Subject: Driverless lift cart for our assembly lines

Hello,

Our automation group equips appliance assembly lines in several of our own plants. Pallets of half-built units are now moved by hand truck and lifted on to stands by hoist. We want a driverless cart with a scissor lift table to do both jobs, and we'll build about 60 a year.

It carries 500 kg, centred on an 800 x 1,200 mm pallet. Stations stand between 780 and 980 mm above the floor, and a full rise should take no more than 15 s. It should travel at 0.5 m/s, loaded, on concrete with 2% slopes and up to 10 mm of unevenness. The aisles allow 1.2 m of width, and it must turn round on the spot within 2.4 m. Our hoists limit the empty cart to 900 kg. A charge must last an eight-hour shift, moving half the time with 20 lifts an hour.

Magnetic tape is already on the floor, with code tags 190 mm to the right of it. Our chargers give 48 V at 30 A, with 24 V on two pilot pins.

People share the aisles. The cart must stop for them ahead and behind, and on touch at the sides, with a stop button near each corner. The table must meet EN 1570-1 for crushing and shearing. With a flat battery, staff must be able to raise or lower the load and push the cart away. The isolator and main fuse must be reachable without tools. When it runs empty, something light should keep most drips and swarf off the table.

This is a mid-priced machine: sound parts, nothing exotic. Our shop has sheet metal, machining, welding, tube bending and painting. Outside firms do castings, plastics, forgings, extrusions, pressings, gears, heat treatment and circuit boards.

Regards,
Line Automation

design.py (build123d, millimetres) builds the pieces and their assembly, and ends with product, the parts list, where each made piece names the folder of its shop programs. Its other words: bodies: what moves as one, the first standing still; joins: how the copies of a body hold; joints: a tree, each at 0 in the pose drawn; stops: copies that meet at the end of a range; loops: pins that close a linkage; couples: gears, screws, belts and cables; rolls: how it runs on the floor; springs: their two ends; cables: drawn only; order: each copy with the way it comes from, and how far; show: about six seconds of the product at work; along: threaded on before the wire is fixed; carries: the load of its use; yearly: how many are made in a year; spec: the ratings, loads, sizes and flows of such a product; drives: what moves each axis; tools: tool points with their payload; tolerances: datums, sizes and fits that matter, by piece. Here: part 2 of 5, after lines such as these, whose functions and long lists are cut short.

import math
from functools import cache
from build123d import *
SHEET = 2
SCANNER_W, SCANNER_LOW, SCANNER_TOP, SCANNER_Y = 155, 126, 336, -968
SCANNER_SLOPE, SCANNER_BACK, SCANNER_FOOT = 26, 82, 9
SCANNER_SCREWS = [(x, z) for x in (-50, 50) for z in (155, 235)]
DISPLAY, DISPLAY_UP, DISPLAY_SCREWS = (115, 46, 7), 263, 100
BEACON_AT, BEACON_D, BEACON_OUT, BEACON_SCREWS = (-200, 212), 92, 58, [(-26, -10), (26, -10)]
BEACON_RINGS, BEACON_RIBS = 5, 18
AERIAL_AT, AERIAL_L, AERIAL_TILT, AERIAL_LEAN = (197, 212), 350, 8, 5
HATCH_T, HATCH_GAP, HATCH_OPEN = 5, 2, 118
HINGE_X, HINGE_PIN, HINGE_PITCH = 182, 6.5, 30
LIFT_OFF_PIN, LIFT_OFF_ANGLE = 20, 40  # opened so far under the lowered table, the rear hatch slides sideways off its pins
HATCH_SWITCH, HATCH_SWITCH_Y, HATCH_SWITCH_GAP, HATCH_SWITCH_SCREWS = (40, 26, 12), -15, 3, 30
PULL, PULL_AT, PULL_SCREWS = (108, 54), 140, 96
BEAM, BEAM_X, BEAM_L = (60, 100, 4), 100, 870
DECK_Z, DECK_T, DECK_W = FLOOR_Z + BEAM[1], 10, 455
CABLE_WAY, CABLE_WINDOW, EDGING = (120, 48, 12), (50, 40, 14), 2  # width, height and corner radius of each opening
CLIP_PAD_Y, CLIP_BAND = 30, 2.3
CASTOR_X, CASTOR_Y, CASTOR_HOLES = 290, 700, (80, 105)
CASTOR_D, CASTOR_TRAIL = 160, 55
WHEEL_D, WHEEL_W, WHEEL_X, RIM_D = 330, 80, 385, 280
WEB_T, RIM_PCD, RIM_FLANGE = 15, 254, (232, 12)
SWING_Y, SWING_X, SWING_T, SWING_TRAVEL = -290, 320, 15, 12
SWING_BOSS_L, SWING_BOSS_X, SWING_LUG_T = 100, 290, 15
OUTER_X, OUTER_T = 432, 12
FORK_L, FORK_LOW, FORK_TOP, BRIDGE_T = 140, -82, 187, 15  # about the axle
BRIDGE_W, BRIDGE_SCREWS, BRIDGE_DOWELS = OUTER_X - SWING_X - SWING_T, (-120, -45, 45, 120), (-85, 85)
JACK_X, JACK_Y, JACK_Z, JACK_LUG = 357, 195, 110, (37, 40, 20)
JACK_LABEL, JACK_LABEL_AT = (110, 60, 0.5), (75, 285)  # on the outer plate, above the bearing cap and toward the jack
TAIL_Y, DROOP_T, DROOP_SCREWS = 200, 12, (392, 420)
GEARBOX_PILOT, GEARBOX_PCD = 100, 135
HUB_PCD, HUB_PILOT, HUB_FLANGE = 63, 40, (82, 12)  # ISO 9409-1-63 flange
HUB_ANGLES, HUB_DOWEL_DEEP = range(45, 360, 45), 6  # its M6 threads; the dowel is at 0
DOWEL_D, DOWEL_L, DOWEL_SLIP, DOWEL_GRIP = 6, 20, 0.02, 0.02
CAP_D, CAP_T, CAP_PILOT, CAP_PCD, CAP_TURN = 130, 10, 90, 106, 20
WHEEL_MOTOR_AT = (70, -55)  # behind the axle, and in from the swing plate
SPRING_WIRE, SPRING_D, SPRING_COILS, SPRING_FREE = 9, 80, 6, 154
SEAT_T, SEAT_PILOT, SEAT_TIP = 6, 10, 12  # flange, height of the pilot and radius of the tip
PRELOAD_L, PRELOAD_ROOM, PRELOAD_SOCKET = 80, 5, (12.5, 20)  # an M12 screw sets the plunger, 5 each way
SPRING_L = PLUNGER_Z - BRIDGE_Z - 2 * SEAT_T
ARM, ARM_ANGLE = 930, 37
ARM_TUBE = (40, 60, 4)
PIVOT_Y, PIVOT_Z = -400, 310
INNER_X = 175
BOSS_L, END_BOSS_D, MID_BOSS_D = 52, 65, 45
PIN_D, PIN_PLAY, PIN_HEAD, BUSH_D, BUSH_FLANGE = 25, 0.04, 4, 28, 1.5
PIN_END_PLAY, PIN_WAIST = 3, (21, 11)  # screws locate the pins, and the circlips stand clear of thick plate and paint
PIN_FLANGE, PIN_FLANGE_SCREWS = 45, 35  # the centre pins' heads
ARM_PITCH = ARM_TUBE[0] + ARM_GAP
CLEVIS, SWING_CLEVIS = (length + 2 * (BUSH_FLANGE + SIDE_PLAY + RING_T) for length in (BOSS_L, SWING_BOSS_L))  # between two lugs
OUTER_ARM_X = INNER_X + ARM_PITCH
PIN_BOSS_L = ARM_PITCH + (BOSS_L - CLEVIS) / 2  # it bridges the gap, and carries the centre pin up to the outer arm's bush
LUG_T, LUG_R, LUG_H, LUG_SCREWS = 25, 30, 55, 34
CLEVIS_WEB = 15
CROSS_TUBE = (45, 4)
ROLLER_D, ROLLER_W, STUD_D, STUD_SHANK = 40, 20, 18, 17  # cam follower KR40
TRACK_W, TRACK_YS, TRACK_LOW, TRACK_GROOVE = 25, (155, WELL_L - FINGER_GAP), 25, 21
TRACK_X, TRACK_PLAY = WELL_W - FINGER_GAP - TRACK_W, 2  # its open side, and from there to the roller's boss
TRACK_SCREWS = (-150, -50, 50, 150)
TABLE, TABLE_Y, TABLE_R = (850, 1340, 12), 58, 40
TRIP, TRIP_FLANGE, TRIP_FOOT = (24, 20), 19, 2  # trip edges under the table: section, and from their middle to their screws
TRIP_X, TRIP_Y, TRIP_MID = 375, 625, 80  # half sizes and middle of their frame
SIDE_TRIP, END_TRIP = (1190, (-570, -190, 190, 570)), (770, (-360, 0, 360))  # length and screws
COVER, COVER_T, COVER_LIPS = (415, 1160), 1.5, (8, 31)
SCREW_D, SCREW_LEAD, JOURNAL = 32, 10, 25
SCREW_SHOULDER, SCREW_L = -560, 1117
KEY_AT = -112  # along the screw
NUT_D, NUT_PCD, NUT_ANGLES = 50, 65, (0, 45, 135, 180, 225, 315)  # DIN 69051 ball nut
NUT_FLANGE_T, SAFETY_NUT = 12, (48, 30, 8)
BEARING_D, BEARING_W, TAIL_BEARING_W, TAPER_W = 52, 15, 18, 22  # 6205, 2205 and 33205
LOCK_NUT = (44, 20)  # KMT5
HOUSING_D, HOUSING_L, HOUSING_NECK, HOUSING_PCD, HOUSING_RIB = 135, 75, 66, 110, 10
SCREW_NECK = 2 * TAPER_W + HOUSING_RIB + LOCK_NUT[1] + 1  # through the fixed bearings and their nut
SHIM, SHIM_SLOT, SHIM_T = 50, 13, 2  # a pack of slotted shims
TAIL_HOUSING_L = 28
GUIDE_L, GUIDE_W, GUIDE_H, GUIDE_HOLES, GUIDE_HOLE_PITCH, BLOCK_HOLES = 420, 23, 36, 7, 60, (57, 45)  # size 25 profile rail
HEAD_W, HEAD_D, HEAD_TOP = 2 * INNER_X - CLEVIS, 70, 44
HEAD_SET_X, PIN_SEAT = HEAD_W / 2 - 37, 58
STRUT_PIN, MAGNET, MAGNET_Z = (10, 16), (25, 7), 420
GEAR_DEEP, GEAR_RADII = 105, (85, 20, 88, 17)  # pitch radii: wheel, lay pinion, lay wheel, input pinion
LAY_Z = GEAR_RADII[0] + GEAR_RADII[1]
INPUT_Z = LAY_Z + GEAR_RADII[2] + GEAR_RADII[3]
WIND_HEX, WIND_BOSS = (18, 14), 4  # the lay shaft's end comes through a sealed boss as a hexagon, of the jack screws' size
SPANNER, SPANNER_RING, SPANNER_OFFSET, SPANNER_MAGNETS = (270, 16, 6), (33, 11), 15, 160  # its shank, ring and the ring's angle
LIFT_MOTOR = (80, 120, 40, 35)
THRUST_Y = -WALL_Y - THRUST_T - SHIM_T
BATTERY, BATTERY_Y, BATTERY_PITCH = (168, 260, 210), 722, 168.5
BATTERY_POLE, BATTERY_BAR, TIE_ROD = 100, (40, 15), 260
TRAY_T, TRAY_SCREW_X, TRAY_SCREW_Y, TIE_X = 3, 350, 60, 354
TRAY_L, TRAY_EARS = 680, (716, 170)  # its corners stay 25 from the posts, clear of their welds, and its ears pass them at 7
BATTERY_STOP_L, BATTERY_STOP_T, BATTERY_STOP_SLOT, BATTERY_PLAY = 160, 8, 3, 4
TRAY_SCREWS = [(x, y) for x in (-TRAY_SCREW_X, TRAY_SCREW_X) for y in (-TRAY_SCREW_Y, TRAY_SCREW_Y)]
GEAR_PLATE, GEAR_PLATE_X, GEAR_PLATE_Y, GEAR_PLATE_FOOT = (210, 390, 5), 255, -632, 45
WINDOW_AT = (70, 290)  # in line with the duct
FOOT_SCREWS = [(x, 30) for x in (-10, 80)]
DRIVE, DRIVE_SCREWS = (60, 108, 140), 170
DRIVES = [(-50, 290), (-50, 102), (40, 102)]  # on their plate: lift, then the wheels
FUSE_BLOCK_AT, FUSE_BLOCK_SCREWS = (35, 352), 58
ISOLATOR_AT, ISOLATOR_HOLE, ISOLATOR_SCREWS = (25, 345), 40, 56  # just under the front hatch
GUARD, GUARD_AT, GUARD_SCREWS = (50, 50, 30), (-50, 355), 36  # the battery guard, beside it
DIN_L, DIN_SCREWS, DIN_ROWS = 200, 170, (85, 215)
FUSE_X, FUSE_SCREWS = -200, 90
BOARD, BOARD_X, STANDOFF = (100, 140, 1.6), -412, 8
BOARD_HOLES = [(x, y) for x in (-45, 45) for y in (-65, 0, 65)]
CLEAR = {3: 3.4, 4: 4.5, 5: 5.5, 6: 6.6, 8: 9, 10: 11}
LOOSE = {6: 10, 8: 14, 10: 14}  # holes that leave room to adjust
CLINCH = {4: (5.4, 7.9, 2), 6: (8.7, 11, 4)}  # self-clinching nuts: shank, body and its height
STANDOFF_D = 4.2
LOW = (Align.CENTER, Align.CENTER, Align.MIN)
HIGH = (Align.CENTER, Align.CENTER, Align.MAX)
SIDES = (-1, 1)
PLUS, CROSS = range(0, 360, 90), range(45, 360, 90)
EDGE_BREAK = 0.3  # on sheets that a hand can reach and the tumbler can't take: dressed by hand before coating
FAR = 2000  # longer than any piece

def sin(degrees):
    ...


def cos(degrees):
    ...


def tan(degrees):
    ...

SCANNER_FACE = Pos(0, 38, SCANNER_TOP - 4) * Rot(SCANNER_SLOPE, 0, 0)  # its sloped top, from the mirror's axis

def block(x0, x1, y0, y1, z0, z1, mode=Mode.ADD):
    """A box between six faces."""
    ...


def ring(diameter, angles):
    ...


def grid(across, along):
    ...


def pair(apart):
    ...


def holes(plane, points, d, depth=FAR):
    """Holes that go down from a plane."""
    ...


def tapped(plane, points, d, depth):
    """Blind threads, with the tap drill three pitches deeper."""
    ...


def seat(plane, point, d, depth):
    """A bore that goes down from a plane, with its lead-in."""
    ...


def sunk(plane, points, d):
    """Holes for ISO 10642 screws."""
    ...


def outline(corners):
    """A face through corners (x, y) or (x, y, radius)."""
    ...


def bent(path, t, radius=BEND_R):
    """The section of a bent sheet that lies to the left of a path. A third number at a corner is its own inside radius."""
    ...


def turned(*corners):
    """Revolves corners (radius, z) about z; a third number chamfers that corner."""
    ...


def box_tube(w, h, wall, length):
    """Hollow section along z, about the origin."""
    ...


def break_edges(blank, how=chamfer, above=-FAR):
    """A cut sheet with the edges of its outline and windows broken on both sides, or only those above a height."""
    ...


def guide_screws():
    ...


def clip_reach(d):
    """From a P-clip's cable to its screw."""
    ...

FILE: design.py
def outer_plate_blank():
    with BuildPart() as plate:
        with BuildSketch(Plane.YZ):
            add(outline([(-FORK_L, FORK_LOW, 10), (FORK_L, FORK_LOW, 10), (FORK_L, FORK_TOP), (-FORK_L, FORK_TOP)]))
        extrude(amount=OUTER_T)
        seat(Plane.YZ.offset(OUTER_T), (0, 0), CAP_PILOT, OUTER_T)
        holes(Plane.YZ.offset(OUTER_T), ring(CAP_PCD, range(-CAP_TURN, 340, 90)), 8)
        holes(Plane.YZ.offset(OUTER_T), [(y, FORK_TOP - BRIDGE_T / 2) for y in BRIDGE_SCREWS], CLEAR[6])
        holes(Plane.YZ.offset(OUTER_T), [(y, FORK_TOP - BRIDGE_T / 2) for y in BRIDGE_DOWELS], DOWEL_D + DOWEL_SLIP)
    return plate.part


def make_outer_plate():
    return break_edges(outer_plate_blank())


def make_bridge():
    """The outer plate seats on x = 0."""
    with BuildPart() as bridge:
        Box(BRIDGE_W, 2 * FORK_L, BRIDGE_T, align=(Align.MAX, Align.CENTER, Align.CENTER))
        tapped(Plane.YZ, [(y, 0) for y in BRIDGE_SCREWS], 6, 15)
        holes(Plane.YZ, [(y, 0) for y in BRIDGE_DOWELS], DOWEL_D, DOWEL_L / 2 + 2)
    return bridge.part


def make_jack_lug():
    """Its screw bears on the droop stop and lifts the braked wheel, so that a dead cart can be pushed on its castors."""
    length, width, t = JACK_LUG
    root = SWING_X + SWING_T - JACK_X
    with BuildPart() as lug:
        block(root, root + length, -width / 2, width / 2, 0, t)
        holes(Plane.XY.offset(t), [(0, 0)], 12)
    return lug.part


def boss(outer, length, bore):
    with BuildPart() as part:
        turned((bore / 2, -length / 2, 0.5), (outer / 2, -length / 2, 0.5), (outer / 2, length / 2, 0.5), (bore / 2, length / 2, 0.5))
    return part.part


def make_swing_boss():
    return boss(MID_BOSS_D, SWING_BOSS_L, BUSH_D)


def make_spring_seat():
    """Centres the spring; its tip and the plunger's are the bump stop."""
    pilot, step, high = SPRING_D / 2 - SPRING_WIRE - 1, SEAT_T + SEAT_PILOT, SEAT_T + (SPRING_L - SWING_TRAVEL) / 2
    with BuildPart() as seat:
        turned((0, 0), (SPRING_D / 2 + 2, 0), (SPRING_D / 2 + 2, SEAT_T, 0.5), (pilot, SEAT_T), (pilot, step, 1), (SEAT_TIP, step, 8), (SEAT_TIP, high), (0, high))
    return seat.part


def make_spring_plunger():
    """The upper seat, with a socket for the preload screw's tip."""
    with BuildPart() as plunger:
        add(make_spring_seat())
        seat(Plane((0, 0, 0), (1, 0, 0), (0, 0, -1)), (0, 0), *PRELOAD_SOCKET)
    return plunger.part


def make_wheel_spring():
    with BuildPart() as spring:
        Cylinder(SPRING_D / 2, SPRING_L, align=LOW)
        Cylinder(SPRING_D / 2 - SPRING_WIRE, SPRING_L, align=LOW, mode=Mode.SUBTRACT)
    return spring.part


def make_droop_stop():
    with BuildPart() as stop:
        with BuildSketch(), Locations(((SWING_X - 10 + DROOP_SCREWS[1] + 15) / 2, 0)):
            RectangleRounded(DROOP_SCREWS[1] + 25 - SWING_X, 40, 4)
        extrude(amount=-DROOP_T)
        holes(Plane.XY, [(x, 0) for x in DROOP_SCREWS], CLEAR[8])
    return stop.part


def make_wheel_centre():
    """z points outward, from the gearbox flange. Its edge centres the tyre's rim. Its dowel is pressed in flush on the bench, and slips into the flange."""
    rim = (RIM_D - 0.1) / 2
    with BuildPart() as centre:
        turned((HUB_PILOT / 2, 0, 0.5), (rim, 0, 1), (rim, WEB_T, 1), (HUB_PILOT / 2, WEB_T, 0.5))
        face = Plane.XY.offset(WEB_T)
        holes(face, ring(RIM_PCD, range(0, 360, 45)), CLEAR[8])
        holes(face, ring(HUB_PCD, HUB_ANGLES), CLEAR[6])
        holes(face, [(HUB_PCD / 2, 0)], DOWEL_D - DOWEL_GRIP)
    return centre.part


def make_stub_axle():
    flange, shoulder_z = WEB_T + HUB_FLANGE[1], OUTER_X - WHEEL_X
    pilot, journal = HUB_PILOT / 2 - 0.015, (JOURNAL + 0.01) / 2  # g6 and k5
    with BuildPart() as axle:
        turned((0, -5), (pilot, -5, 1), (pilot, WEB_T), (HUB_FLANGE[0] / 2, WEB_T, 0.5), (HUB_FLANGE[0] / 2, flange, 0.5), (16, flange), (16, shoulder_z), (journal, shoulder_z), (journal, shoulder_z + BEARING_W, 1), (0, shoulder_z + BEARING_W))
        holes(Plane.XY.offset(flange), ring(HUB_PCD, HUB_ANGLES), CLEAR[6], HUB_FLANGE[1])
    return axle.part


def make_bearing_cap():
    """z points outward, from the outer plate's inner face. The bearing floats in it."""
    top, pilot, depth = OUTER_T + CAP_T, CAP_PILOT / 2 - 0.02, BEARING_W + 1
    with BuildPart() as cap:
        turned((BEARING_D / 2, 0, 0.5), (pilot, 0, 1), (pilot, OUTER_T), (CAP_D / 2, OUTER_T), (CAP_D / 2, top, 1), (3, top), (3, depth + 0.5), (22.5, depth + 0.5), (22.5, depth), (BEARING_D / 2, depth))
        sunk(Plane.XY.offset(top), ring(CAP_PCD, PLUS), 8)
    return cap.part


# Scissor

def make_arm_tube():
    """Along z, with the pins along x."""
    with BuildPart() as tube:
        add(box_tube(*ARM_TUBE, ARM - 32))
        side = Plane.YZ.offset(ARM_TUBE[0])
        holes(side, [(0, s * ARM / 2) for s in SIDES], END_BOSS_D + 0.2)
        holes(side, [(0, 0)], MID_BOSS_D + 0.2)
    return tube.part


def make_end_boss():
    return boss(END_BOSS_D, BOSS_L, BUSH_D)


def make_mid_boss():
    return boss(MID_BOSS_D, BOSS_L, BUSH_D)


def make_pin_boss():
    with BuildPart() as part:
        add(boss(MID_BOSS_D, PIN_BOSS_L, PIN_D))
        tapped(Plane((0, 0, -PIN_BOSS_L / 2), (1, 0, 0), (0, 0, -1)), pair(PIN_FLANGE_SCREWS), 5, 10)
    return part.part


def make_roller_boss():
    return boss(END_BOSS_D, BOSS_L, STUD_D)  # plain at the top for the cam follower's shank, then M18 x 1.5


def cross_tube(arm_x):
    with BuildPart() as tube:
        Cylinder(CROSS_TUBE[0] / 2, 2 * arm_x - ARM_TUBE[0])
        Hole(CROSS_TUBE[0] / 2 - CROSS_TUBE[1])
    return tube.part


def make_inner_tie():
    return cross_tube(INNER_X)


def make_outer_tie():
    return cross_tube(OUTER_ARM_X)


def pin(grip, head=32):
    """The head's underside is z = 0; the groove takes a DIN 471 circlip."""
    r, groove = (PIN_D - PIN_PLAY) / 2, 23.9 / 2
    with BuildPart() as part:
        turned((0, -PIN_HEAD), (head / 2, -PIN_HEAD, 0.5), (head / 2, 0), (r, 0), (r, grip), (groove, grip), (groove, grip + 1.3), (r, grip + 1.3), (r, grip + 4.5, 1), (2, grip + 4.5), (0, grip + 1))  # ends in the centre hole
    return part.part


CLEVIS_GRIP = CLEVIS + 2 * LUG_T + PIN_END_PLAY
CENTRE_GRIP = ARM_PITCH + BOSS_L + BUSH_FLANGE + PIN_END_PLAY
SWING_GRIP = SWING_CLEVIS + 2 * SWING_LUG_T + PIN_END_PLAY
FOOT_GRIP = CLEVIS + (HEAD_W - PIN_WAIST[1]) / 2 - HEAD_SET_X  # up to the waist
FOOT_L = CLEVIS + PIN_SEAT - 3


def make_clevis_pin():
    return pin(CLEVIS_GRIP)


def make_centre_pin():
    """Slides in by hand; two screws hold its head to the inner arm."""
    with BuildPart() as part:
        add(pin(CENTRE_GRIP, PIN_FLANGE))
        holes(Plane.XY, pair(PIN_FLANGE_SCREWS), CLEAR[5], PIN_HEAD)
    return part.part


def make_foot_pin():
    """A set screw of the crosshead stands in its waist, so that it cannot walk out."""
    r, waist, beyond = (PIN_D - PIN_PLAY) / 2, PIN_WAIST[0] / 2, FOOT_GRIP + PIN_WAIST[1]
    with BuildPart() as part:
        turned((0, -PIN_HEAD), (16, -PIN_HEAD, 0.5), (16, 0), (r, 0), (r, FOOT_GRIP), (waist, FOOT_GRIP), (waist, beyond), (r, beyond), (r, FOOT_L, 1), (2, FOOT_L), (0, FOOT_L - 3.5))
    return part.part


def make_swing_pin():
    return pin(SWING_GRIP)


def table_blank():
    with BuildPart() as blank:
        with BuildSketch(), Locations((0, TABLE_Y)):
            RectangleRounded(*TABLE[:2], TABLE_R)
        extrude(amount=TABLE[2])
    return blank.part


def make_table():
    with BuildPart() as table:
        add(table_blank())
        chamfer(table.edges().filter_by(Plane.XY), EDGE_BREAK)
        sunk(Plane.XY.offset(TABLE[2]), table_screws(), 10)
        tapped(Plane((0, 0, 0), (1, 0, 0), (0, 0, -1)), [(x, -y) for x, y in trip_screws()], 4, 7.5)
    return table.part


def trip_screws():
    sides = [(s * (TRIP_X - TRIP_FLANGE), TRIP_MID + y) for s in SIDES for y in SIDE_TRIP[1]]
    return sides + [(x, TRIP_MID + s * (TRIP_Y - TRIP_FLANGE)) for s in SIDES for x in END_TRIP[1]]


def lug_xs(arm_x):
    return [s * arm_x + i * (CLEVIS + LUG_T) / 2 for s in SIDES for i in SIDES]


def table_screws():
    lugs = [(x, PIVOT_Y + s * LUG_SCREWS / 2) for x in lug_xs(INNER_X) for s in SIDES]
    return lugs + [(s * (TRACK_X + TRACK_W / 2), sum(TRACK_YS) / 2 + y) for s in SIDES for y in TRACK_SCREWS]


def make_table_clevis():
    """Two lugs on one milled foot, reamed in one pass."""
    half = CLEVIS / 2 + LUG_T
    with BuildPart() as clevis:
        with BuildSketch(Plane.YZ):
            Rectangle(2 * LUG_R, LUG_H, align=(Align.CENTER, Align.MIN))
            Circle(LUG_R)
        extrude(amount=half, both=True)
        block(-CLEVIS / 2, CLEVIS / 2, -FAR, FAR, -FAR, LUG_H - CLEVIS_WEB, Mode.SUBTRACT)
        holes(Plane((0, 0, -LUG_R), (1, 0, 0), (0, 0, -1)), pair(CLEVIS + LUG_T), 6, LUG_R)  # set screws
        for s in SIDES:
            seat(Plane((s * half, 0, 0), z_dir=(s, 0, 0)), (0, 0), PIN_D, half)
        tapped(Plane.XY.offset(LUG_H), grid(CLEVIS + LUG_T, LUG_SCREWS), 10, 21)
    return clevis.part


def make_track():
    """About the roller's path; the groove opens toward -x."""
    half, groove = (TRACK_YS[1] - TRACK_YS[0]) / 2, ROLLER_D / 2
    with BuildPart() as track:
        block(0, TRACK_W, -half, half, -TRACK_LOW, LUG_H)
        block(0, TRACK_GROOVE, -half, half, -groove - 0.5, groove, Mode.SUBTRACT)
        tapped(Plane.XY.offset(LUG_H), [(TRACK_W / 2, y) for y in TRACK_SCREWS], 10, 21)
    return track.part


def cover_blank():
    with BuildPart() as cover:
        with BuildSketch(Plane.XZ):
            add(bent([(COVER[0], -COVER_LIPS[0]), (COVER[0], 0), (0, 0), (0, -COVER_LIPS[1])], COVER_T))
        extrude(amount=COVER[1] / 2, both=True)
    return cover.part


def make_cover():
    """Lies loose on the table, and is lifted off for a load. Its top is z = 0, and its deep lip is at x = 0."""
    return break_edges(cover_blank())


# Lift drive

def block_screws():
    return [(s * BEAM_X + x, y) for s in SIDES for x, y in grid(*BLOCK_HOLES)]


def make_crosshead():
    """About the ball screw and the line of the inner arms' feet."""
    with BuildPart() as head:
        block(-HEAD_W / 2, HEAD_W / 2, -HEAD_D / 2, HEAD_D / 2, -HEAD_TOP, HEAD_TOP)
        back, top = Plane((0, HEAD_D / 2, 0), (1, 0, 0), (0, 1, 0)), Plane.XY.offset(HEAD_TOP)
        seat(back, (0, 0), NUT_D, HEAD_D)
        tapped(back, ring(NUT_PCD, NUT_ANGLES), 8, 18)
        holes(top, block_screws(), CLEAR[8])
        holes(top, block_screws(), 15, 9)
        for s in SIDES:
            seat(Plane((s * HEAD_W / 2, 0, 0), z_dir=(s, 0, 0)), (0, 0), PIN_D, PIN_SEAT)
        holes(top, [(s * HEAD_SET_X, 0) for s in SIDES], 10, HEAD_TOP)
    return head.part


def make_thrust_housing():
    """z points to the rear, from the face that lies on the shims. It has screws of its own, and stays set when the gearbox comes off."""
    back = SCREW_SHOULDER - TAPER_W - THRUST_Y
    front = back - HOUSING_RIB - TAPER_W
    bore, neck, rib, room = (BEARING_D - 0.03) / 2, HOUSING_NECK / 2, 22.5, 35  # N7 seats, and room for the lock nut's socket
    with BuildPart() as housing:
        turned((room, -HOUSING_L, 1), (HOUSING_D / 2, -HOUSING_L, 1), (HOUSING_D / 2, 0, 1), (neck, 0), (neck, 12, 1), (bore, 12, 1), (bore, back), (rib, back), (rib, back - HOUSING_RIB), (bore, back - HOUSING_RIB), (bore, front, 1), (room, front))
        holes(Plane.XY, ring(HOUSING_PCD, CROSS), CLEAR[10])
        tapped(Plane.XY, ring(HOUSING_PCD, PLUS), 10, 20)
    return housing.part


def make_tail_housing():
    """z points to the rear, from the rear wall's rear face. The bearing floats in it. Its screws are tightened with the nut run up close, so that the rails centre it."""
    neck, depth = HOUSING_NECK / 2, TAIL_HOUSING_L - 5
    with BuildPart() as housing:
        turned((BEARING_D / 2, 0, 1), (HOUSING_D / 2, 0, 0.5), (HOUSING_D / 2, 10, 1), (neck, 10), (neck, TAIL_HOUSING_L, 1), (15, TAIL_HOUSING_L), (15, depth), (BEARING_D / 2, depth))
        holes(Plane.XY.offset(10), ring(HOUSING_PCD, CROSS), LOOSE[8])
    return housing.part


# Carriers of the electrics

def make_battery_tray():
    half = (BATTERY[1] + BATTERY_PLAY) / 2 + TRAY_T
    with BuildPart() as tray:
        with BuildSketch(Plane.YZ):
            add(bent([(-half, 25), (-half, 0), (half, 0), (half, 25)], TRAY_T, TRAY_T))
        extrude(amount=TRAY_L / 2, both=True)
        with BuildSketch():
            RectangleRounded(*TRAY_EARS, 4)
            for s in SIDES:  # notches for the tie rods
                SlotCenterPoint((s * (TIE_X + 10), 0), (s * TIE_X, 0), LOOSE[8], mode=Mode.SUBTRACT)
        extrude(amount=TRAY_T)
        top = Plane.XY.offset(TRAY_T)
        holes(top, TRAY_SCREWS, CLEAR[8])
        holes(top, [(s * CASTOR_X + x, CASTOR_Y - BATTERY_Y + y) for s in SIDES for x, y in grid(*CASTOR_HOLES)], 13)  # room for the castor screws' tips
    return tray.part


def make_battery_stop():
    """About the tie rod; the batteries lie toward -x, and the slots take up their tolerance."""
    near, half = 2 * BATTERY_PITCH - TIE_X, BATTERY_STOP_L / 2
    with BuildPart() as stop:
        with BuildSketch():
            add(outline([(x, y, 4) for x, y in ((near, -half), (14, -half), (14, half), (near, half))]))
            with Locations((0, 0), *[(TRAY_SCREW_X - TIE_X, s * TRAY_SCREW_Y) for s in SIDES]):
                SlotCenterToCenter(BATTERY_STOP_SLOT, CLEAR[8], mode=Mode.SUBTRACT)
        extrude(amount=BATTERY_STOP_T)
    return stop.part


def make_battery_bar():
    with BuildPart() as bar:
        Box(2 * TIE_X + 20, *BATTERY_BAR, align=LOW)
        holes(Plane.XY.offset(BATTERY_BAR[1]), [(s * TIE_X, 0) for s in SIDES], CLEAR[8])
        holes(Plane.XY.offset(BATTERY_BAR[1]), [(FUSE_X + s * FUSE_SCREWS / 2, 0) for s in SIDES], 5)
    return bar.part


def gear_plate(side, points):
    """Its face is y = 0; the foot points to the rear."""
    width, height, t = GEAR_PLATE
    with BuildPart() as plate:
        with BuildSketch(Plane.YZ):
            add(bent([(0, height), (0, 0), (GEAR_PLATE_FOOT, 0)], t, t))
        extrude(amount=width / 2, both=True)
        holes(Plane.XY.offset(t), [(side * x, y) for x, y in FOOT_SCREWS], CLEAR[8])
        holes(Plane.XZ, points, 5, t)
        with BuildSketch(Plane.XZ), Locations((side * WINDOW_AT[0], WINDOW_AT[1])):
            RectangleRounded(*CABLE_WINDOW)
        extrude(amount=-t, mode=Mode.SUBTRACT)
    return plate.part


def drive_screws():
    x, z = FUSE_BLOCK_AT
    return [(x, z + s * DRIVE_SCREWS / 2) for x, z in DRIVES for s in SIDES] + [(x, z + s * FUSE_BLOCK_SCREWS / 2) for s in SIDES]


def din_screws():
    return [(s * DIN_SCREWS / 2, z) for z in DIN_ROWS for s in SIDES]


def make_drive_plate():
    return gear_plate(1, drive_screws())


def make_control_plate():
    with BuildPart() as plate:
        add(gear_plate(-1, din_screws()))
        holes(Plane.XZ, [ISOLATOR_AT], ISOLATOR_HOLE)
        holes(Plane.XZ, [(x + s * apart / 2, z) for (x, z), apart in ((ISOLATOR_AT, ISOLATOR_SCREWS), (GUARD_AT, GUARD_SCREWS)) for s in SIDES], CLEAR[5])
    return plate.part


def make_io_board():
    with BuildPart() as board:
        with BuildSketch():
            RectangleRounded(*BOARD[:2], 2)
        extrude(amount=BOARD[2])
        holes(Plane.XY.offset(BOARD[2]), BOARD_HOLES, 3.2)
    return board.part


# Bought parts

def hex_socket(top, flats, depth):
    with BuildSketch(Plane.XY.offset(top), mode=Mode.PRIVATE) as key:
        RegularPolygon(flats / 2, 6, major_radius=False)
    extrude(key.sketch, amount=-depth, mode=Mode.SUBTRACT)


def make_cap_screw(d, length):  # ISO 4762
    head, key = {3: (5.5, 2.5), 4: (7, 3), 5: (8.5, 4), 6: (10, 5), 8: (13, 6), 10: (16, 8)}[d]
    with BuildPart() as screw:
        turned((0, -length), (d / 2, -length, 0.5), (d / 2, 0), (head / 2, 0), (head / 2, d, d / 10), (0, d))
        hex_socket(d, key, 0.55 * d)
    return screw.part


def make_button_screw(d, length):  # ISO 7380
    head, key = {3: (5.7, 2), 4: (7.6, 2.5), 5: (9.5, 3), 6: (10.5, 4)}[d]
    high = 0.55 * d
    with BuildPart() as screw:
        with BuildSketch(Plane.XZ):
            with BuildLine():
                Polyline((0.42 * d, high), (0, high), (0, -length), (0.4 * d, -length), (d / 2, 0.1 * d - length), (d / 2, 0), (head / 2, 0), (head / 2, 0.15 * high))
                RadiusArc((0.42 * d, high), (head / 2, 0.15 * high), d)
            make_face()
        revolve(axis=Axis.Z)
        hex_socket(high, key, 0.6 * high)
    return screw.part


def make_sunk_screw(d, length):  # ISO 10642
    with BuildPart() as screw:
        turned((0, -length), (d / 2, -length, d / 10), (d / 2, -0.62 * d), (1.12 * d, 0), (0, 0))
        hex_socket(0, {5: 3, 8: 5, 10: 6}[d], 0.44 * d)
    return screw.part


def make_set_screw(d, length):  # ISO 4026
    with BuildPart() as screw:
        turned((0, -length), (d / 2, -length, d / 10), (d / 2, 0), (0, 0))
        hex_socket(0, d / 2, 0.6 * d)
    return screw.part


def make_nut(d, flats, high):
    with BuildPart() as nut:
        with BuildSketch():
            RegularPolygon(flats / 2, 6, major_radius=False)
            Circle(d / 2, mode=Mode.SUBTRACT)
        extrude(amount=high)
    return nut.part


def make_hex_bolt(d, length, flats, high):  # ISO 4017
    with BuildPart() as bolt:
        with BuildSketch():
            RegularPolygon(flats / 2, 6, major_radius=False)
        extrude(amount=high)
        turned((0, -length), (d / 2, -length, 0.6), (d / 2, 0), (0, 0))
    return bolt.part


def make_shoulder_screw():  # ISO 7379
    d, length = STRUT_PIN
    with BuildPart() as screw:
        turned((0, -13), (4, -13, 0.7), (4, -2.8), (3.1, -2.8), (3.1, 0), (d / 2, 0, 0.3), (d / 2, length), (8, length), (8, length + 7, 0.6), (0, length + 7))
        hex_socket(length + 7, 5, 4.2)
    return screw.part


def make_washer(bore, outside, t):
    with BuildPart() as washer:
        Cylinder(outside / 2, t, align=LOW)
        Hole(bore / 2)
    return washer.part


def make_dowel():  # ISO 2338
    with BuildPart() as dowel:
        turned((0, 0), (DOWEL_D / 2, 0, 0.6), (DOWEL_D / 2, DOWEL_L, 0.6), (0, DOWEL_L))
    return dowel.part


def make_jack_label():
    """Its back is z = 0."""
    with BuildPart() as label:
        Box(*JACK_LABEL, align=LOW)
    return label.part


def make_shim_pack():
    """About its screw; the slot opens toward -x."""
    with BuildPart() as pack:
        with BuildSketch():
            with Locations((5, 0)):
                RectangleRounded(SHIM, SHIM, 4)
            SlotCenterPoint((-SHIM / 2, 0), (0, 0), SHIM_SLOT, mode=Mode.SUBTRACT)
        extrude(amount=SHIM_T)
    return pack.part


def make_pot_magnet():
    with BuildPart() as magnet:
        turned((0, -8), (2.5, -8, 0.5), (2.5, 0), (MAGNET[0] / 2, 0, 0.5), (MAGNET[0] / 2, MAGNET[1]), (0, MAGNET[1]))
    return magnet.part


def make_tube_plug(w, h, wall):
    with BuildPart() as plug:
        with BuildSketch():
            RectangleRounded(w, h, 1.5 * wall)
        extrude(amount=3)
        with BuildSketch():
            RectangleRounded(w - 2 * wall + 0.08, h - 2 * wall + 0.08, wall)
            RectangleRounded(w - 2 * wall - 4, h - 2 * wall - 4, wall / 2, mode=Mode.SUBTRACT)
        extrude(amount=-14)
    return plug.part


def make_tie_rod():
    with BuildPart() as rod:
        Cylinder(4, TIE_ROD, align=HIGH)
    return rod.part


def make_tie_nut():  # ISO 7040 M8
    with BuildPart() as nut:
        add(make_nut(8, 13, 6.8))
        turned((4, 6.8), (6.1, 6.8), (5.2, 9.2), (4, 9.2))
    return nut.part


def make_clinch_nut(d):
    shank, body, high = CLINCH[d]
    with BuildPart() as nut:
        turned((d / 2, -0.9), (shank / 2, -0.9), (shank / 2, 0), (body / 2, 0), (body / 2, high), (d / 2, high))
    return nut.part


def make_standoff():  # self-clinching
    with BuildPart() as post:
        Cylinder(STANDOFF_D / 2, SHEET + STANDOFF, align=LOW)
        Hole(1.5)
    return post.part


def make_p_clip(d):  # band and liner as one
    """The cable runs along x above the origin, and the screw lies toward +y."""
    r = d / 2 + CLIP_BAND
    with BuildPart() as clip:
        with BuildSketch(Plane.YZ):
            Rectangle(clip_reach(d) + 6, 1.6, align=(Align.MIN, Align.MIN))
            with Locations((0, r + 0.1)):
                Circle(r)
                Circle(d / 2, mode=Mode.SUBTRACT)
        extrude(amount=6, both=True)
        holes(Plane.XY.offset(1.6), [(0, clip_reach(d))], 5.3)
    return clip.part


def edging(opening, t):
    """A rubber channel round the edge of an opening in a plate that lies from z = 0 to t."""
    w, h, r = opening
    with BuildPart() as channel:
        with BuildSketch(Plane.XY.offset(-EDGING)):
            RectangleRounded(w + 2 * EDGING, h + 2 * EDGING, r + EDGING)
        extrude(amount=t + 2 * EDGING)
        with BuildSketch():
            Rectangle(FAR, FAR)
            RectangleRounded(w, h, r, mode=Mode.SUBTRACT)
        extrude(amount=t, mode=Mode.SUBTRACT)
        with BuildSketch():
            RectangleRounded(w - 2 * EDGING, h - 2 * EDGING, r - EDGING)
        extrude(amount=FAR, both=True, mode=Mode.SUBTRACT)
    return channel.part


def make_window_edging():
    with BuildPart() as trim:
        add(edging(CABLE_WINDOW, GEAR_PLATE[2]))
    return trim.part


def make_deck_edging():
    with BuildPart() as trim:
        add(edging(CABLE_WAY, DECK_T))
        split(bisect_by=Plane.ZX.offset(1))
    return trim.part


def make_circlip():  # DIN 471 25 x 1.2
    with BuildPart() as clip:
        with BuildSketch():
            with Locations((0, 0.6)):
                Circle(14.35)
            with Locations((0, -13.2)):
                RectangleRounded(12.2, 5, 1.5)
            Circle(23.9 / 2, mode=Mode.SUBTRACT)
            Rectangle(4.2, 20, align=(Align.CENTER, Align.MAX), mode=Mode.SUBTRACT)
            with Locations((-4.1, -13.7), (4.1, -13.7)):
                Circle(1, mode=Mode.SUBTRACT)
        extrude(amount=1.2)
    return clip.part


def make_bush():
    with BuildPart() as bush:
        turned((PIN_D / 2, -20), (BUSH_D / 2, -20, 0.4), (BUSH_D / 2, 0), (17.5, 0), (17.5, BUSH_FLANGE), (PIN_D / 2, BUSH_FLANGE, 0.8))
    return bush.part


def make_inner_ring(width):  # 6205 or 2205
    mid = width / 2
    with BuildPart() as race:
        turned((JOURNAL / 2, 0, 0.3), (16.8, 0), (16.8, mid - 3), (15.4, mid - 1), (15.4, mid + 1), (16.8, mid + 3), (16.8, width), (JOURNAL / 2, width, 0.3))
    return race.part


def make_outer_ring(width):  # 6205 or 2205, with its balls and seals
    mid = width / 2
    with BuildPart() as race:
        turned((16.9, 0.4), (22, 0.4), (22, 0), (BEARING_D / 2, 0, 0.3), (BEARING_D / 2, width, 0.3), (22, width), (22, width - 0.4), (16.9, width - 0.4), (16.9, mid + 3), (15.45, mid + 0.95), (15.45, mid - 0.95), (16.9, mid - 3))
    return race.part


def make_taper_cup():  # 33205
    with BuildPart() as cup:
        turned((19.5, 0), (BEARING_D / 2, 0, 0.7), (BEARING_D / 2, 18), (23.7, 18))
    return cup.part


def make_taper_cone():  # 33205, with its rollers
    with BuildPart() as cone:
        turned((JOURNAL / 2, 0), (16, 0), (19.8, 1.5), (23.65, 18), (19, 19.5), (19, TAPER_W), (JOURNAL / 2, TAPER_W, 0.7))
    return cone.part


def make_lock_nut():  # KMT5, locked by its own three pins
    outside, width = LOCK_NUT
    with BuildPart() as nut:
        turned((JOURNAL / 2, 0), (outside / 2, 0, 2.5), (outside / 2, width, 1), (JOURNAL / 2, width))
        with Locations((0, 0, width)), PolarLocations(outside / 2, 4):
            Box(4, 5, width, mode=Mode.SUBTRACT)
    return nut.part


def make_shaft_seal():
    with BuildPart() as seal:
        turned((SCREW_D / 2 + 2, 0), (BEARING_D / 2, 0, 0.5), (BEARING_D / 2, 7), (24, 7), (24, 2), (20, 2), (19, 6), (SCREW_D / 2, 5), (SCREW_D / 2, 4))
    return seal.part


def make_key():  # DIN 6885 A 6 x 6 x 32, along z, its y outward
    with BuildPart() as key:
        with BuildSketch(Plane.XZ):
            SlotOverall(32, 6, rotation=90)
        extrude(amount=-6)
    return key.part

def make_ball_screw():
    """z points to the rear from the shoulder at the fixed bearings. The ball track ends 30 short of it, and leaves a plain land for the seal."""
    r, neck, groove = JOURNAL / 2, -SCREW_NECK, SCREW_L + TAIL_BEARING_W
    with BuildPart() as screw:
        turned((0, neck - 60), (10, neck - 60, 1), (10, neck), (r, neck, 0.7), (r, 0), (SCREW_D / 2, 0, 0.5), (SCREW_D / 2, SCREW_L, 0.5), (r, SCREW_L),
               (r, groove), (11.95, groove), (11.95, groove + 1.3), (r, groove + 1.3), (r, groove + 5, 0.5), (0, groove + 5))
        with Locations((0, 6.5, KEY_AT)):
            add(make_key(), mode=Mode.SUBTRACT)
    return screw.part


def make_ball_nut():
    """The flange seats on z = 0, and the body points to -z."""
    with BuildPart() as nut:
        turned((SCREW_D / 2 + 0.05, -78), (NUT_D / 2 - 0.01, -78, 0.8), (NUT_D / 2 - 0.01, 0), (40, 0), (40, NUT_FLANGE_T), (SCREW_D / 2 + 0.05, NUT_FLANGE_T))
        Box(80, 62, 200, mode=Mode.INTERSECT)
        holes(Plane.XY.offset(NUT_FLANGE_T), ring(NUT_PCD, NUT_ANGLES), CLEAR[8], NUT_FLANGE_T)
    return nut.part


def make_safety_nut():
    """Shares the ball nut's screws. Its solid thread runs free in the ball track, and takes the load if the balls are lost."""
    outside, length, flange = SAFETY_NUT
    with BuildPart() as nut:
        turned((SCREW_D / 2 + 0.3, 0), (40, 0), (40, flange), (outside / 2, flange), (outside / 2, length, 1), (SCREW_D / 2 + 0.3, length))
        Box(80, 62, 200, mode=Mode.INTERSECT)
        holes(Plane.XY.offset(flange), ring(NUT_PCD, NUT_ANGLES), CLEAR[8], flange)
    return nut.part


def guide_section(play):
    w, waist = GUIDE_W / 2 + play, 8.3 + play
    side = [(w, -play), (w, 10), (waist, 13), (waist, 15), (w, 17.5), (w, 22 + play)]
    return outline(side + [(-x, z) for x, z in side[::-1]])


def make_guide_rail():
    with BuildPart() as rail:
        with BuildSketch(Plane.XZ):
            add(guide_section(0))
        extrude(amount=GUIDE_L / 2, both=True)
        holes(Plane.XY.offset(22), guide_screws(), 7)
        holes(Plane.XY.offset(22), guide_screws(), 11, 9)
    return rail.part


def make_guide_block():
    with BuildPart() as carriage:
        block(-23.5, 23.5, -42, 42, 5.5, GUIDE_H - 1.5)
        block(-35, 35, -29, 29, GUIDE_H - 14, GUIDE_H)
        with BuildSketch(Plane.XZ):
            add(guide_section(0.04))
        extrude(amount=42, both=True, mode=Mode.SUBTRACT)
        holes(Plane.XY.offset(GUIDE_H), grid(*BLOCK_HOLES), 8, 14)
    return carriage.part


def make_limit_switch():
    """Its sensing face is z = 0."""
    with BuildPart() as switch:
        turned((0, 0), (6, 0, 0.5), (6, -50), (3, -50), (3, -55), (0, -55))
    return switch.part


def make_hatch_switch():
    """Its sensing face is on top."""
    with BuildPart() as switch:
        Box(*HATCH_SWITCH, align=LOW)
        fillet(switch.edges().filter_by(Axis.Z), 2)
        with Locations((0, 0, HATCH_SWITCH[2])), Locations(*pair(HATCH_SWITCH_SCREWS)):
            CounterBoreHole(CLEAR[3] / 2, 3.25, 3)
    return switch.part


def make_roller_stud():
    """The stud goes down into the boss from z = 0."""
    with BuildPart() as stud:
        turned((0, -36), (STUD_D / 2, -36, 1), (STUD_D / 2, 0), (14, 0), (14, 2), (11, 2), (11, ROLLER_W - 0.4), (14, ROLLER_W - 0.4), (14, ROLLER_W + 1.6), (0, ROLLER_W + 1.6))
        hex_socket(ROLLER_W + 1.6, 8, 6)
    return stud.part


def make_roller():
    with BuildPart() as tyre:
        turned((11.03, 2.1), (14.1, 2.1), (14.1, 0.8), (ROLLER_D / 2, 0.8, 1), (ROLLER_D / 2, ROLLER_W + 0.8, 1), (14.1, ROLLER_W + 0.8), (14.1, ROLLER_W - 0.5), (11.03, ROLLER_W - 0.5))
    return tyre.part


def make_tyre():
    """Its steel rim has a tapped flange, which seats on the wheel centre at z = 0."""
    rim, half, bore, t = RIM_D / 2, WHEEL_W / 2, RIM_FLANGE[0] / 2, RIM_FLANGE[1]
    with BuildPart() as tyre:
        with BuildSketch(Plane.XZ):
            add(outline([(rim, -half), (WHEEL_D / 2, -half, 6), (WHEEL_D / 2, half, 6), (rim, half), (rim, 0), (bore, 0), (bore, -t), (rim, -t)]))
        revolve(axis=Axis.Z)
        holes(Plane.XY, ring(RIM_PCD, range(0, 360, 45)), 8, t)
    return tyre.part


def motor_can(size, start, length, bore):
    """A length of a square servo motor, which lies along z from its flange."""
    with BuildSketch(Plane.XY.offset(start), mode=Mode.PRIVATE) as section:
        Rectangle(size, size)
        chamfer(section.vertices(), size / 8)
    extrude(section.sketch, amount=length)
    holes(Plane.XY.offset(start + length), [(0, 0)], bore, length)


def make_stator(size, length, brake, encoder):
    with BuildPart() as stator:
        motor_can(size, 0, length, size / 5 + 0.1)
        holes(Plane.XY.offset(length - 12), [(0, 0)], 0.55 * size + 1, length - 24)
        block(-12, 12, size / 2, size / 2 + 16, length - 34, length - 6)  # keyed socket for power and brake
    return stator.part


def make_brake(size, length, brake, encoder):
    with BuildPart() as can:
        motor_can(size, length, brake, size / 5 + 0.1)
        holes(Plane.XY.offset(length + 14), [(0, 0)], 0.7 * size + 1, 8)
    return can.part


def make_encoder(size, length, brake, encoder):
    end = length + brake + encoder
    with BuildPart() as can:
        motor_can(size, length + brake, encoder, size / 5 + 0.1)
        with Locations((0, 0, end)):
            Cylinder(size / 4, 6, align=HIGH)
        block(-9, 9, size / 2, size / 2 + 12, end - 24, end - 4)  # keyed socket
    return can.part


def make_rotor(size, length, brake, encoder, nose, pinion):
    """Magnets, brake disc, and the gearbox's first pinion at its pitch radius."""
    r = size / 10
    with BuildPart() as rotor:
        turned((0, -nose), (pinion, -nose), (pinion, 22 - nose), (r, 22 - nose), (r, 12.2), (0.275 * size, 12.2), (0.275 * size, length - 12.2), (r, length - 12.2), (r, length + 7),
               (0.35 * size, length + 7), (0.35 * size, length + 13), (r, length + 13), (r, length + brake + encoder - 8), (0, length + brake + encoder - 8))
    return rotor.part


def make_wheel_gearbox():
    """z points outward from the swing plate's inner face; the motor sits on +x."""
    reach, level = WHEEL_MOTOR_AT
    nose = WHEEL_X - SWING_X - 6
    with BuildPart() as box:
        turned((0, -95), (48, -95, 4), (48, -12), (79, -12, 1), (79, 0), (GEARBOX_PILOT / 2 - 0.02, 0), (GEARBOX_PILOT / 2 - 0.02, nose, 2), (0, nose))
        block(0, reach, -32, 32, level - 32, level + 32)
        holes(Plane.XY, ring(GEARBOX_PCD, CROSS), CLEAR[10], 12)
        turned_room = [(0, -80.1), (20.05, -80.1), (20.05, 14.9), (45.1, 14.9), (45.1, 40.1), (40.05, 40.1), (40.05, nose), (0, nose)]
        with BuildSketch(Plane.XZ):
            add(outline(turned_room))
        revolve(axis=Axis.Z, mode=Mode.SUBTRACT)
        holes(Plane.YZ.offset(reach), [(0, level)], 25, reach)
    return box.part


def make_wheel_flange():
    face = WHEEL_X - SWING_X
    with BuildPart() as flange:
        turned((0, -80), (20, -80), (20, 15), (45, 15), (45, 40), (40, 40), (40, face), (HUB_PILOT / 2, face, 0.5), (HUB_PILOT / 2, face - 6), (0, face - 6))
        holes(Plane.XY.offset(face), ring(HUB_PCD, HUB_ANGLES), 6, 16)
        holes(Plane.XY.offset(face), [(HUB_PCD / 2, 0)], DOWEL_D + DOWEL_SLIP, HUB_DOWEL_DEEP)
    return flange.part


def gear_outline(inset, top):
    waist = 135 - inset
    return outline([(70 - inset, inset - 100, 40), (waist, 20, 60), (waist, 130, 120), (88 - inset, top, 20), (inset - 88, top, 20), (-waist, 130, 120), (-waist, 20, 60), (inset - 70, inset - 100, 40)])


def make_lift_gearbox():
    """About the output shaft; z points forward from the mounting face, and y up."""
    top = INPUT_Z + 62
    with BuildPart() as box:
        with BuildSketch():
            add(gear_outline(0, top + 22))
        extrude(amount=16)
        with BuildSketch(Plane.XY.offset(16)):
            add(gear_outline(5, top))
        with BuildSketch(Plane.XY.offset(GEAR_DEEP)):
            add(gear_outline(11, top - 8))
        loft(ruled=True)
        fillet(box.faces().sort_by(Axis.Z)[-1].edges(), 10)
        with Locations((0, INPUT_Z, GEAR_DEEP)):
            Cone(24, 21, 22, align=LOW)  # input bearing
        with Locations((0, LAY_Z, GEAR_DEEP)):
            Cylinder(22, WIND_BOSS, align=LOW)  # seal of the winding end
        with Locations((-30, INPUT_Z + 18, GEAR_DEEP)):
            Cylinder(4, 12, align=LOW)  # oil level plug
        with Locations(Plane((0, top - 12, 50), z_dir=(0, 1, 0))):
            Cone(32, 28, 15, align=LOW)  # filler boss
        for level, radius, start in ((0, GEAR_RADII[0], 20), (LAY_Z, GEAR_RADII[1], 20), (LAY_Z, GEAR_RADII[2], 56), (INPUT_Z, GEAR_RADII[3], 56)):
            holes(Plane.XY.offset(start + 30.1), [(0, level)], 2 * radius + 2, 30.2)
        holes(Plane.XY.offset(92), [(0, 0)], 35.1, 92)
        holes(Plane.XY.offset(GEAR_DEEP + WIND_BOSS), [(0, LAY_Z)], 20.1, GEAR_DEEP + WIND_BOSS - 10)
        holes(Plane.XY.offset(60), [(0, INPUT_Z)], LIFT_MOTOR[0] / 5 + 0.1, 60)
        holes(Plane.XY.offset(18), ring(HOUSING_PCD, CROSS), 10, 18)
    return box.part


def make_breather():
    with BuildPart() as plug:
        turned((0, 0), (6, 0), (6, 4), (3.5, 4), (3.5, 22, 1), (0, 22))
    return plug.part


def make_gear_wheel():
    with BuildPart() as wheel:
        turned((10, 0, 0.5), (17.5, 0), (17.5, 20), (GEAR_RADII[0] - 0.1, 20), (GEAR_RADII[0] - 0.1, 50), (17.5, 50), (17.5, 90), (10, 90))
        block(-3, 3, 0, 12.8, 0, 90, Mode.SUBTRACT)
    return wheel.part


def make_lay_shaft():
    """By its hexagon a dead lift is wound up or down through the brake, which stays on and holds the load between strokes."""
    (flats, length), end = WIND_HEX, GEAR_DEEP + WIND_BOSS + 2
    with BuildPart() as shaft:
        turned((0, 10.1), (10, 10.1), (10, 20), (GEAR_RADII[1], 20), (GEAR_RADII[1], 50), (10, 50), (10, 56), (GEAR_RADII[2] - 0.1, 56), (GEAR_RADII[2] - 0.1, 86), (10, 86), (10, end), (0, end))
        with BuildSketch(Plane.XY.offset(end)):
            RegularPolygon(flats / 2, 6, major_radius=False)
            Circle(9.9, mode=Mode.INTERSECT)  # its corners pass the seal
        extrude(amount=length)
    return shaft.part


def make_ratchet_spanner():
    """Its shank lies on z = 0, along x about its middle."""
    (length, width, t), (outside, high) = SPANNER, SPANNER_RING
    head = Plane(Pos(-length / 2 + 6, 0, t / 2) * Rot(0, SPANNER_OFFSET, 0) * Pos(-outside / 2, 0, 0))
    with BuildPart() as spanner:
        with BuildSketch():
            RectangleRounded(length, width, 4)
        extrude(amount=t)
        with BuildSketch(head):
            Circle(outside / 2)
            RegularPolygon(WIND_HEX[0] / 2 + 0.1, 6, major_radius=False, mode=Mode.SUBTRACT)
        extrude(amount=high / 2, both=True)
    return spanner.part


def make_castor_plate():
    with BuildPart() as plate:
        with BuildSketch():
            RectangleRounded(110, 140, 10)
        extrude(amount=-4)
        holes(Plane.XY, grid(*CASTOR_HOLES), CLEAR[10])
        turned((0, -4), (40, -4), (40, -12), (7, -12), (7, -24), (11, -24), (11, -27), (0, -27))  # upper race and king pin
    return plate.part


def make_castor_fork():
    axle = CASTOR_D / 2 - DECK_Z
    with BuildPart() as fork:
        with BuildSketch(Plane.YZ):
            with Locations((CASTOR_TRAIL, axle)):
                Circle(16)
            with Locations((0, -26)):
                Rectangle(80, 14)
            make_hull()
        extrude(amount=30, both=True)
        block(-26, 26, -FAR, FAR, -FAR, -23.9, Mode.SUBTRACT)
        turned((0, -12.05), (40, -12.05), (40, -19), (0, -19))
        holes(Plane.XY, [(0, 0)], 14.1, 25)
        with Locations(Plane((0, CASTOR_TRAIL, axle), z_dir=(1, 0, 0))):
            Cylinder(6, 60)
            with Locations((0, 0, -31), (0, 0, 31)):
                Cylinder(10, 2)
    return fork.part


def make_castor_wheel():
    with BuildPart() as wheel:
        with BuildSketch(Plane.XZ):
            half = [(6.05, 25.9), (14, 25.9), (16, 8), (56, 8), (60, 25), (CASTOR_D / 2, 25, 12)]
            add(outline(half + [(c[0], -c[1], *c[2:]) for c in half[::-1]]))
        revolve(axis=Axis.Z)
    return wheel.part


def make_eye_bolt():  # DIN 580 M16
    with BuildPart() as bolt:
        turned((0, -27), (8, -27, 1.2), (8, 0), (17.5, 0), (17.5, 5.4), (4, 12), (0, 12))
        with Locations(Location((0, 0, 30.5), (0, 90, 0))):
            Torus(24.5, 7)
    return bolt.part


def scanner_plan():
    radius = SCANNER_W / 2
    return outline([(-radius, SCANNER_BACK), (-radius, -radius, radius - 0.5), (radius, -radius, radius - 0.5), (radius, SCANNER_BACK)])


def make_scanner():
    """About its mirror's axis, from the floor up; the back is square to the scan plane."""
    with BuildPart() as foot:
        with BuildSketch(Plane.XY.offset(SCANNER_LOW)):
            add(scanner_plan())
        extrude(amount=SCANNER_FOOT)
        fillet(foot.edges().filter_by(Plane.XY).filter_by(lambda edge: edge.center().Y < SCANNER_BACK - 1), 3.5)
    with BuildPart() as body:
        with BuildSketch(Plane.XY.offset(SCANNER_LOW)):
            add(scanner_plan())
        extrude(amount=SCANNER_TOP - SCANNER_LOW)
        with BuildSketch(Plane.YZ):
            add(outline([(-FAR / 10, 0), (FAR / 10, 0), (FAR / 10, SCANNER_TOP - 4), (38, SCANNER_TOP - 4), (-FAR / 10, SCANNER_TOP - 4 - 238 * tan(SCANNER_SLOPE))]))
        extrude(amount=SCANNER_W, both=True, mode=Mode.INTERSECT)
        block(-FAR, FAR, -FAR, 6, 0, SCANNER_LOW + 100, Mode.SUBTRACT)
        add(foot.part)
        block(-50, 50, 28, FAR, SCANNER_TOP - 30, FAR, Mode.SUBTRACT)
        holes(Plane(SCANNER_FACE), [(x, y) for x in (-16, 0, 16) for y in (-62, -76)], 6, 1)  # lamps
        with BuildSketch(Plane(SCANNER_FACE)):  # seam of the panel that holds them
            with Locations((0, -69)):
                Rectangle(72, 36)
                Rectangle(70, 34, mode=Mode.SUBTRACT)
        extrude(amount=-0.5, mode=Mode.SUBTRACT)
        holes(Plane.ZX.offset(SCANNER_BACK), [(z, x) for x, z in SCANNER_SCREWS], 6, 10)
    return body.part


def make_scanner_window():
    low, high = SCANNER_LOW + SCANNER_FOOT, SCANNER_LOW + 100
    with BuildPart() as window:
        turned((0, low), (71, low), (69, low + 22, 1), (62, low + 22), (61, low + 28, 1), (54, low + 28), (56, low + 34), (72, high - 8), (72, high), (0, high))
        block(-FAR, FAR, 6, FAR, 0, FAR, Mode.SUBTRACT)
        block(-75, 75, 2, 6, low, high)
    return window.part


def make_scanner_plug():
    with BuildPart() as plug:
        block(-50, 50, 28, 80, SCANNER_TOP - 30, SCANNER_TOP - 5)
        holes(Plane.XY.offset(SCANNER_TOP - 5), [(s * 22, 46) for s in SIDES], 18, 3)
    return plug.part


def make_scanner_display():
    """On the sloped top, y up the slope."""
    with BuildPart() as pane:
        with BuildSketch():
            add(outline([(-36, -88), (-36, -122, 26), (36, -122, 26), (36, -88)]))
        extrude(amount=0.6)
    return pane.part


def make_beacon_base():
    """The foot lies on the wall at z = 0; y is up."""
    with BuildPart() as base:
        with BuildSketch():
            RectangleRounded(74, 40, 6)
        extrude(amount=10)
        block(-18, 18, -8, 18, 10, BEACON_OUT - 20)
        with Locations(Plane((0, 0, BEACON_OUT), z_dir=(0, 1, 0))):
            Cone(BEACON_D / 2 - 5, BEACON_D / 2 - 1, 20, align=LOW)
        holes(Plane((0, 20, BEACON_OUT), z_dir=(0, 1, 0)), [(0, 0)], BEACON_D - 16, 8)
        holes(Plane.XY.offset(10), BEACON_SCREWS, CLEAR[5], 10)
    return base.part


def make_beacon_lens():
    r = BEACON_D / 2 - 3
    with BuildPart() as lens:
        with BuildSketch(Plane.XZ):
            add(outline([(0, -8), (BEACON_D / 2 - 8, -8), (BEACON_D / 2 - 8, 0), (BEACON_D / 2, 0), (BEACON_D / 2, 16, 2), (r, 18), (r - 2, 132, r - 3), (0, 132)]))
            with Locations((1, 132 - (r - 3))), PolarLocations(r - 3, BEACON_RINGS, 15, 70):  # prism rings on the dome
                Circle(1, mode=Mode.SUBTRACT)
        revolve(axis=Axis.Z)
        with PolarLocations(BEACON_D / 2 - 1, BEACON_RIBS):  # grip ribs on the collar
            Cylinder(2, 13, align=LOW)
    return lens.part


def make_aerial():
    """A bulkhead elbow on the wall at z = 0, with the whip along y."""
    with BuildPart() as aerial:
        turned((0, -12), (5, -12), (5, 0), (8, 0), (8, 5), (6, 5), (6, 30, 1), (0, 30))
        with Locations(Plane((0, 0, 22), z_dir=(0, cos(AERIAL_LEAN), sin(AERIAL_LEAN)))):
            Cylinder(5.5, 32, align=LOW)
            Cone(5.5, 3, 60, align=LOW)
            Cylinder(1.5, AERIAL_L, align=LOW)
            with Locations((0, 0, AERIAL_L)):
                Cylinder(3, 14, align=HIGH)
    return aerial.part


def make_display():
    width, height, proud = DISPLAY
    with BuildPart() as display:
        with BuildSketch():
            RectangleRounded(width, height, 4)
        extrude(amount=proud)
        chamfer(display.faces().sort_by(Axis.Z)[-1].edges(), 1.5)
        Box(DISPLAY_SCREWS - 17, height - 13, 22, align=HIGH)
        block(-39, 39, -13, 9, -4, proud, Mode.SUBTRACT)
        holes(Plane.XY.offset(5), [(s * DISPLAY_SCREWS / 2, 0) for s in SIDES], 4, 5)
    return display.part


def make_pull():
    with BuildPart() as pull:
        with BuildSketch():
            RectangleRounded(PULL[0], PULL[1] + 4, 5)
        extrude(amount=5)
        with BuildSketch():
            RectangleRounded(PULL_SCREWS - 14, PULL[1] - 6, 4)
        extrude(amount=-18)
        block(-38, 38, -21, 21, -16, 5, Mode.SUBTRACT)
        holes(Plane.XY.offset(5), [(s * PULL_SCREWS / 2, 0) for s in SIDES], 4, 5)
    return pull.part


def hinge_leaf(side, barrels):
    """About the pin, which lies along x."""
    with BuildPart() as leaf:
        with BuildSketch(Plane.XY.offset(-HINGE_PIN)):
            add(outline([(-25, side * 7), (25, side * 7), (25, side * 27, 4), (-25, side * 27, 4)]))
        extrude(amount=6, dir=(0, 0, 1))
        for x0, x1 in barrels:
            block(x0, x1, 0, side * 7, -HINGE_PIN, -0.5)
            with Locations(Plane.YZ.offset(x0)):
                Cylinder(HINGE_PIN, x1 - x0, align=LOW)
        sunk(Plane.XY.offset(-0.5), [(s * HINGE_PITCH / 2, side * HINGE_PITCH / 2) for s in SIDES], 5)
    return leaf.part


def hood_leaf(barrels, x0, x1):
    """The leaf on the hood, with its pin from x0 to x1."""
    with BuildPart() as leaf:
        add(hinge_leaf(1, barrels))
        with Locations(Plane.YZ.offset(x0)):
            Cylinder(3, x1 - x0, align=LOW)
        with BuildSketch(Plane.YZ):  # stop for the open hatch
            lean = Rot(0, 0, -HATCH_OPEN)
            add(outline([(7, -1), (18, -1), tuple((lean * Pos(-14, -0.5)).position)[:2], tuple((lean * Pos(-7.2, -0.5)).position)[:2]]))
            Circle(HINGE_PIN + 0.2, mode=Mode.SUBTRACT)
        extrude(amount=7, both=True)
    return leaf.part


def make_fixed_leaf():
    return hood_leaf([(-25, -9.1), (9.1, 25)], -10, 10)


def make_moving_leaf():
    with BuildPart() as leaf:
        add(hinge_leaf(-1, [(-9, 9)]))
        holes(Plane.YZ.offset(9), [(0, 0)], 6.04, 18)
    return leaf.part


def make_pin_leaf():
    return hood_leaf([(0, 25)], -LIFT_OFF_PIN, 0)


def make_socket_leaf():
    """The shut hatch lies between the edges of its bay, which keep this leaf on the pin."""
    with BuildPart() as leaf:
        add(hinge_leaf(-1, [(-25, 0)]))
        seat(Plane.YZ, (0, 0), 6.1, LIFT_OFF_PIN + 2)
    return leaf.part


def make_stop_barrel():
    with BuildPart() as barrel:
        turned((0, -16), (11, -16), (11, 0), (15, 0), (15, 9, 1), (0, 9))
    return barrel.part


def make_stop_collar():
    with BuildPart() as collar:
        turned((0, 9), (17, 9, 1), (17, 15), (0, 15))
    return collar.part


def make_stop_head():
    with BuildPart() as head:
        turned((0, 15), (17, 15), (19, 38), (19, 48, 3), (0, 48))
    return head.part


def make_stop_contacts():
    """Its ring nut seats behind the panel at z = 0."""
    with BuildPart() as contacts:
        Cylinder(14.5, 16, align=HIGH)
        block(-15, 15, -18, 18, -16, -44)
        holes(Plane.XY, [(0, 0)], 22, 15)
    return contacts.part


def make_button(proud):
    with BuildPart() as button:
        turned((0, -30), (9, -30), (9, -16), (11, -16), (11, 0), (13.5, 0), (13.5, 4, 1.5), (9, 4), (9, proud), (0, proud))
    return button.part


def make_button_lens():
    with BuildPart() as lens:
        turned((0, 2), (9, 2), (9, 8, 1.5), (0, 8))
    return lens.part
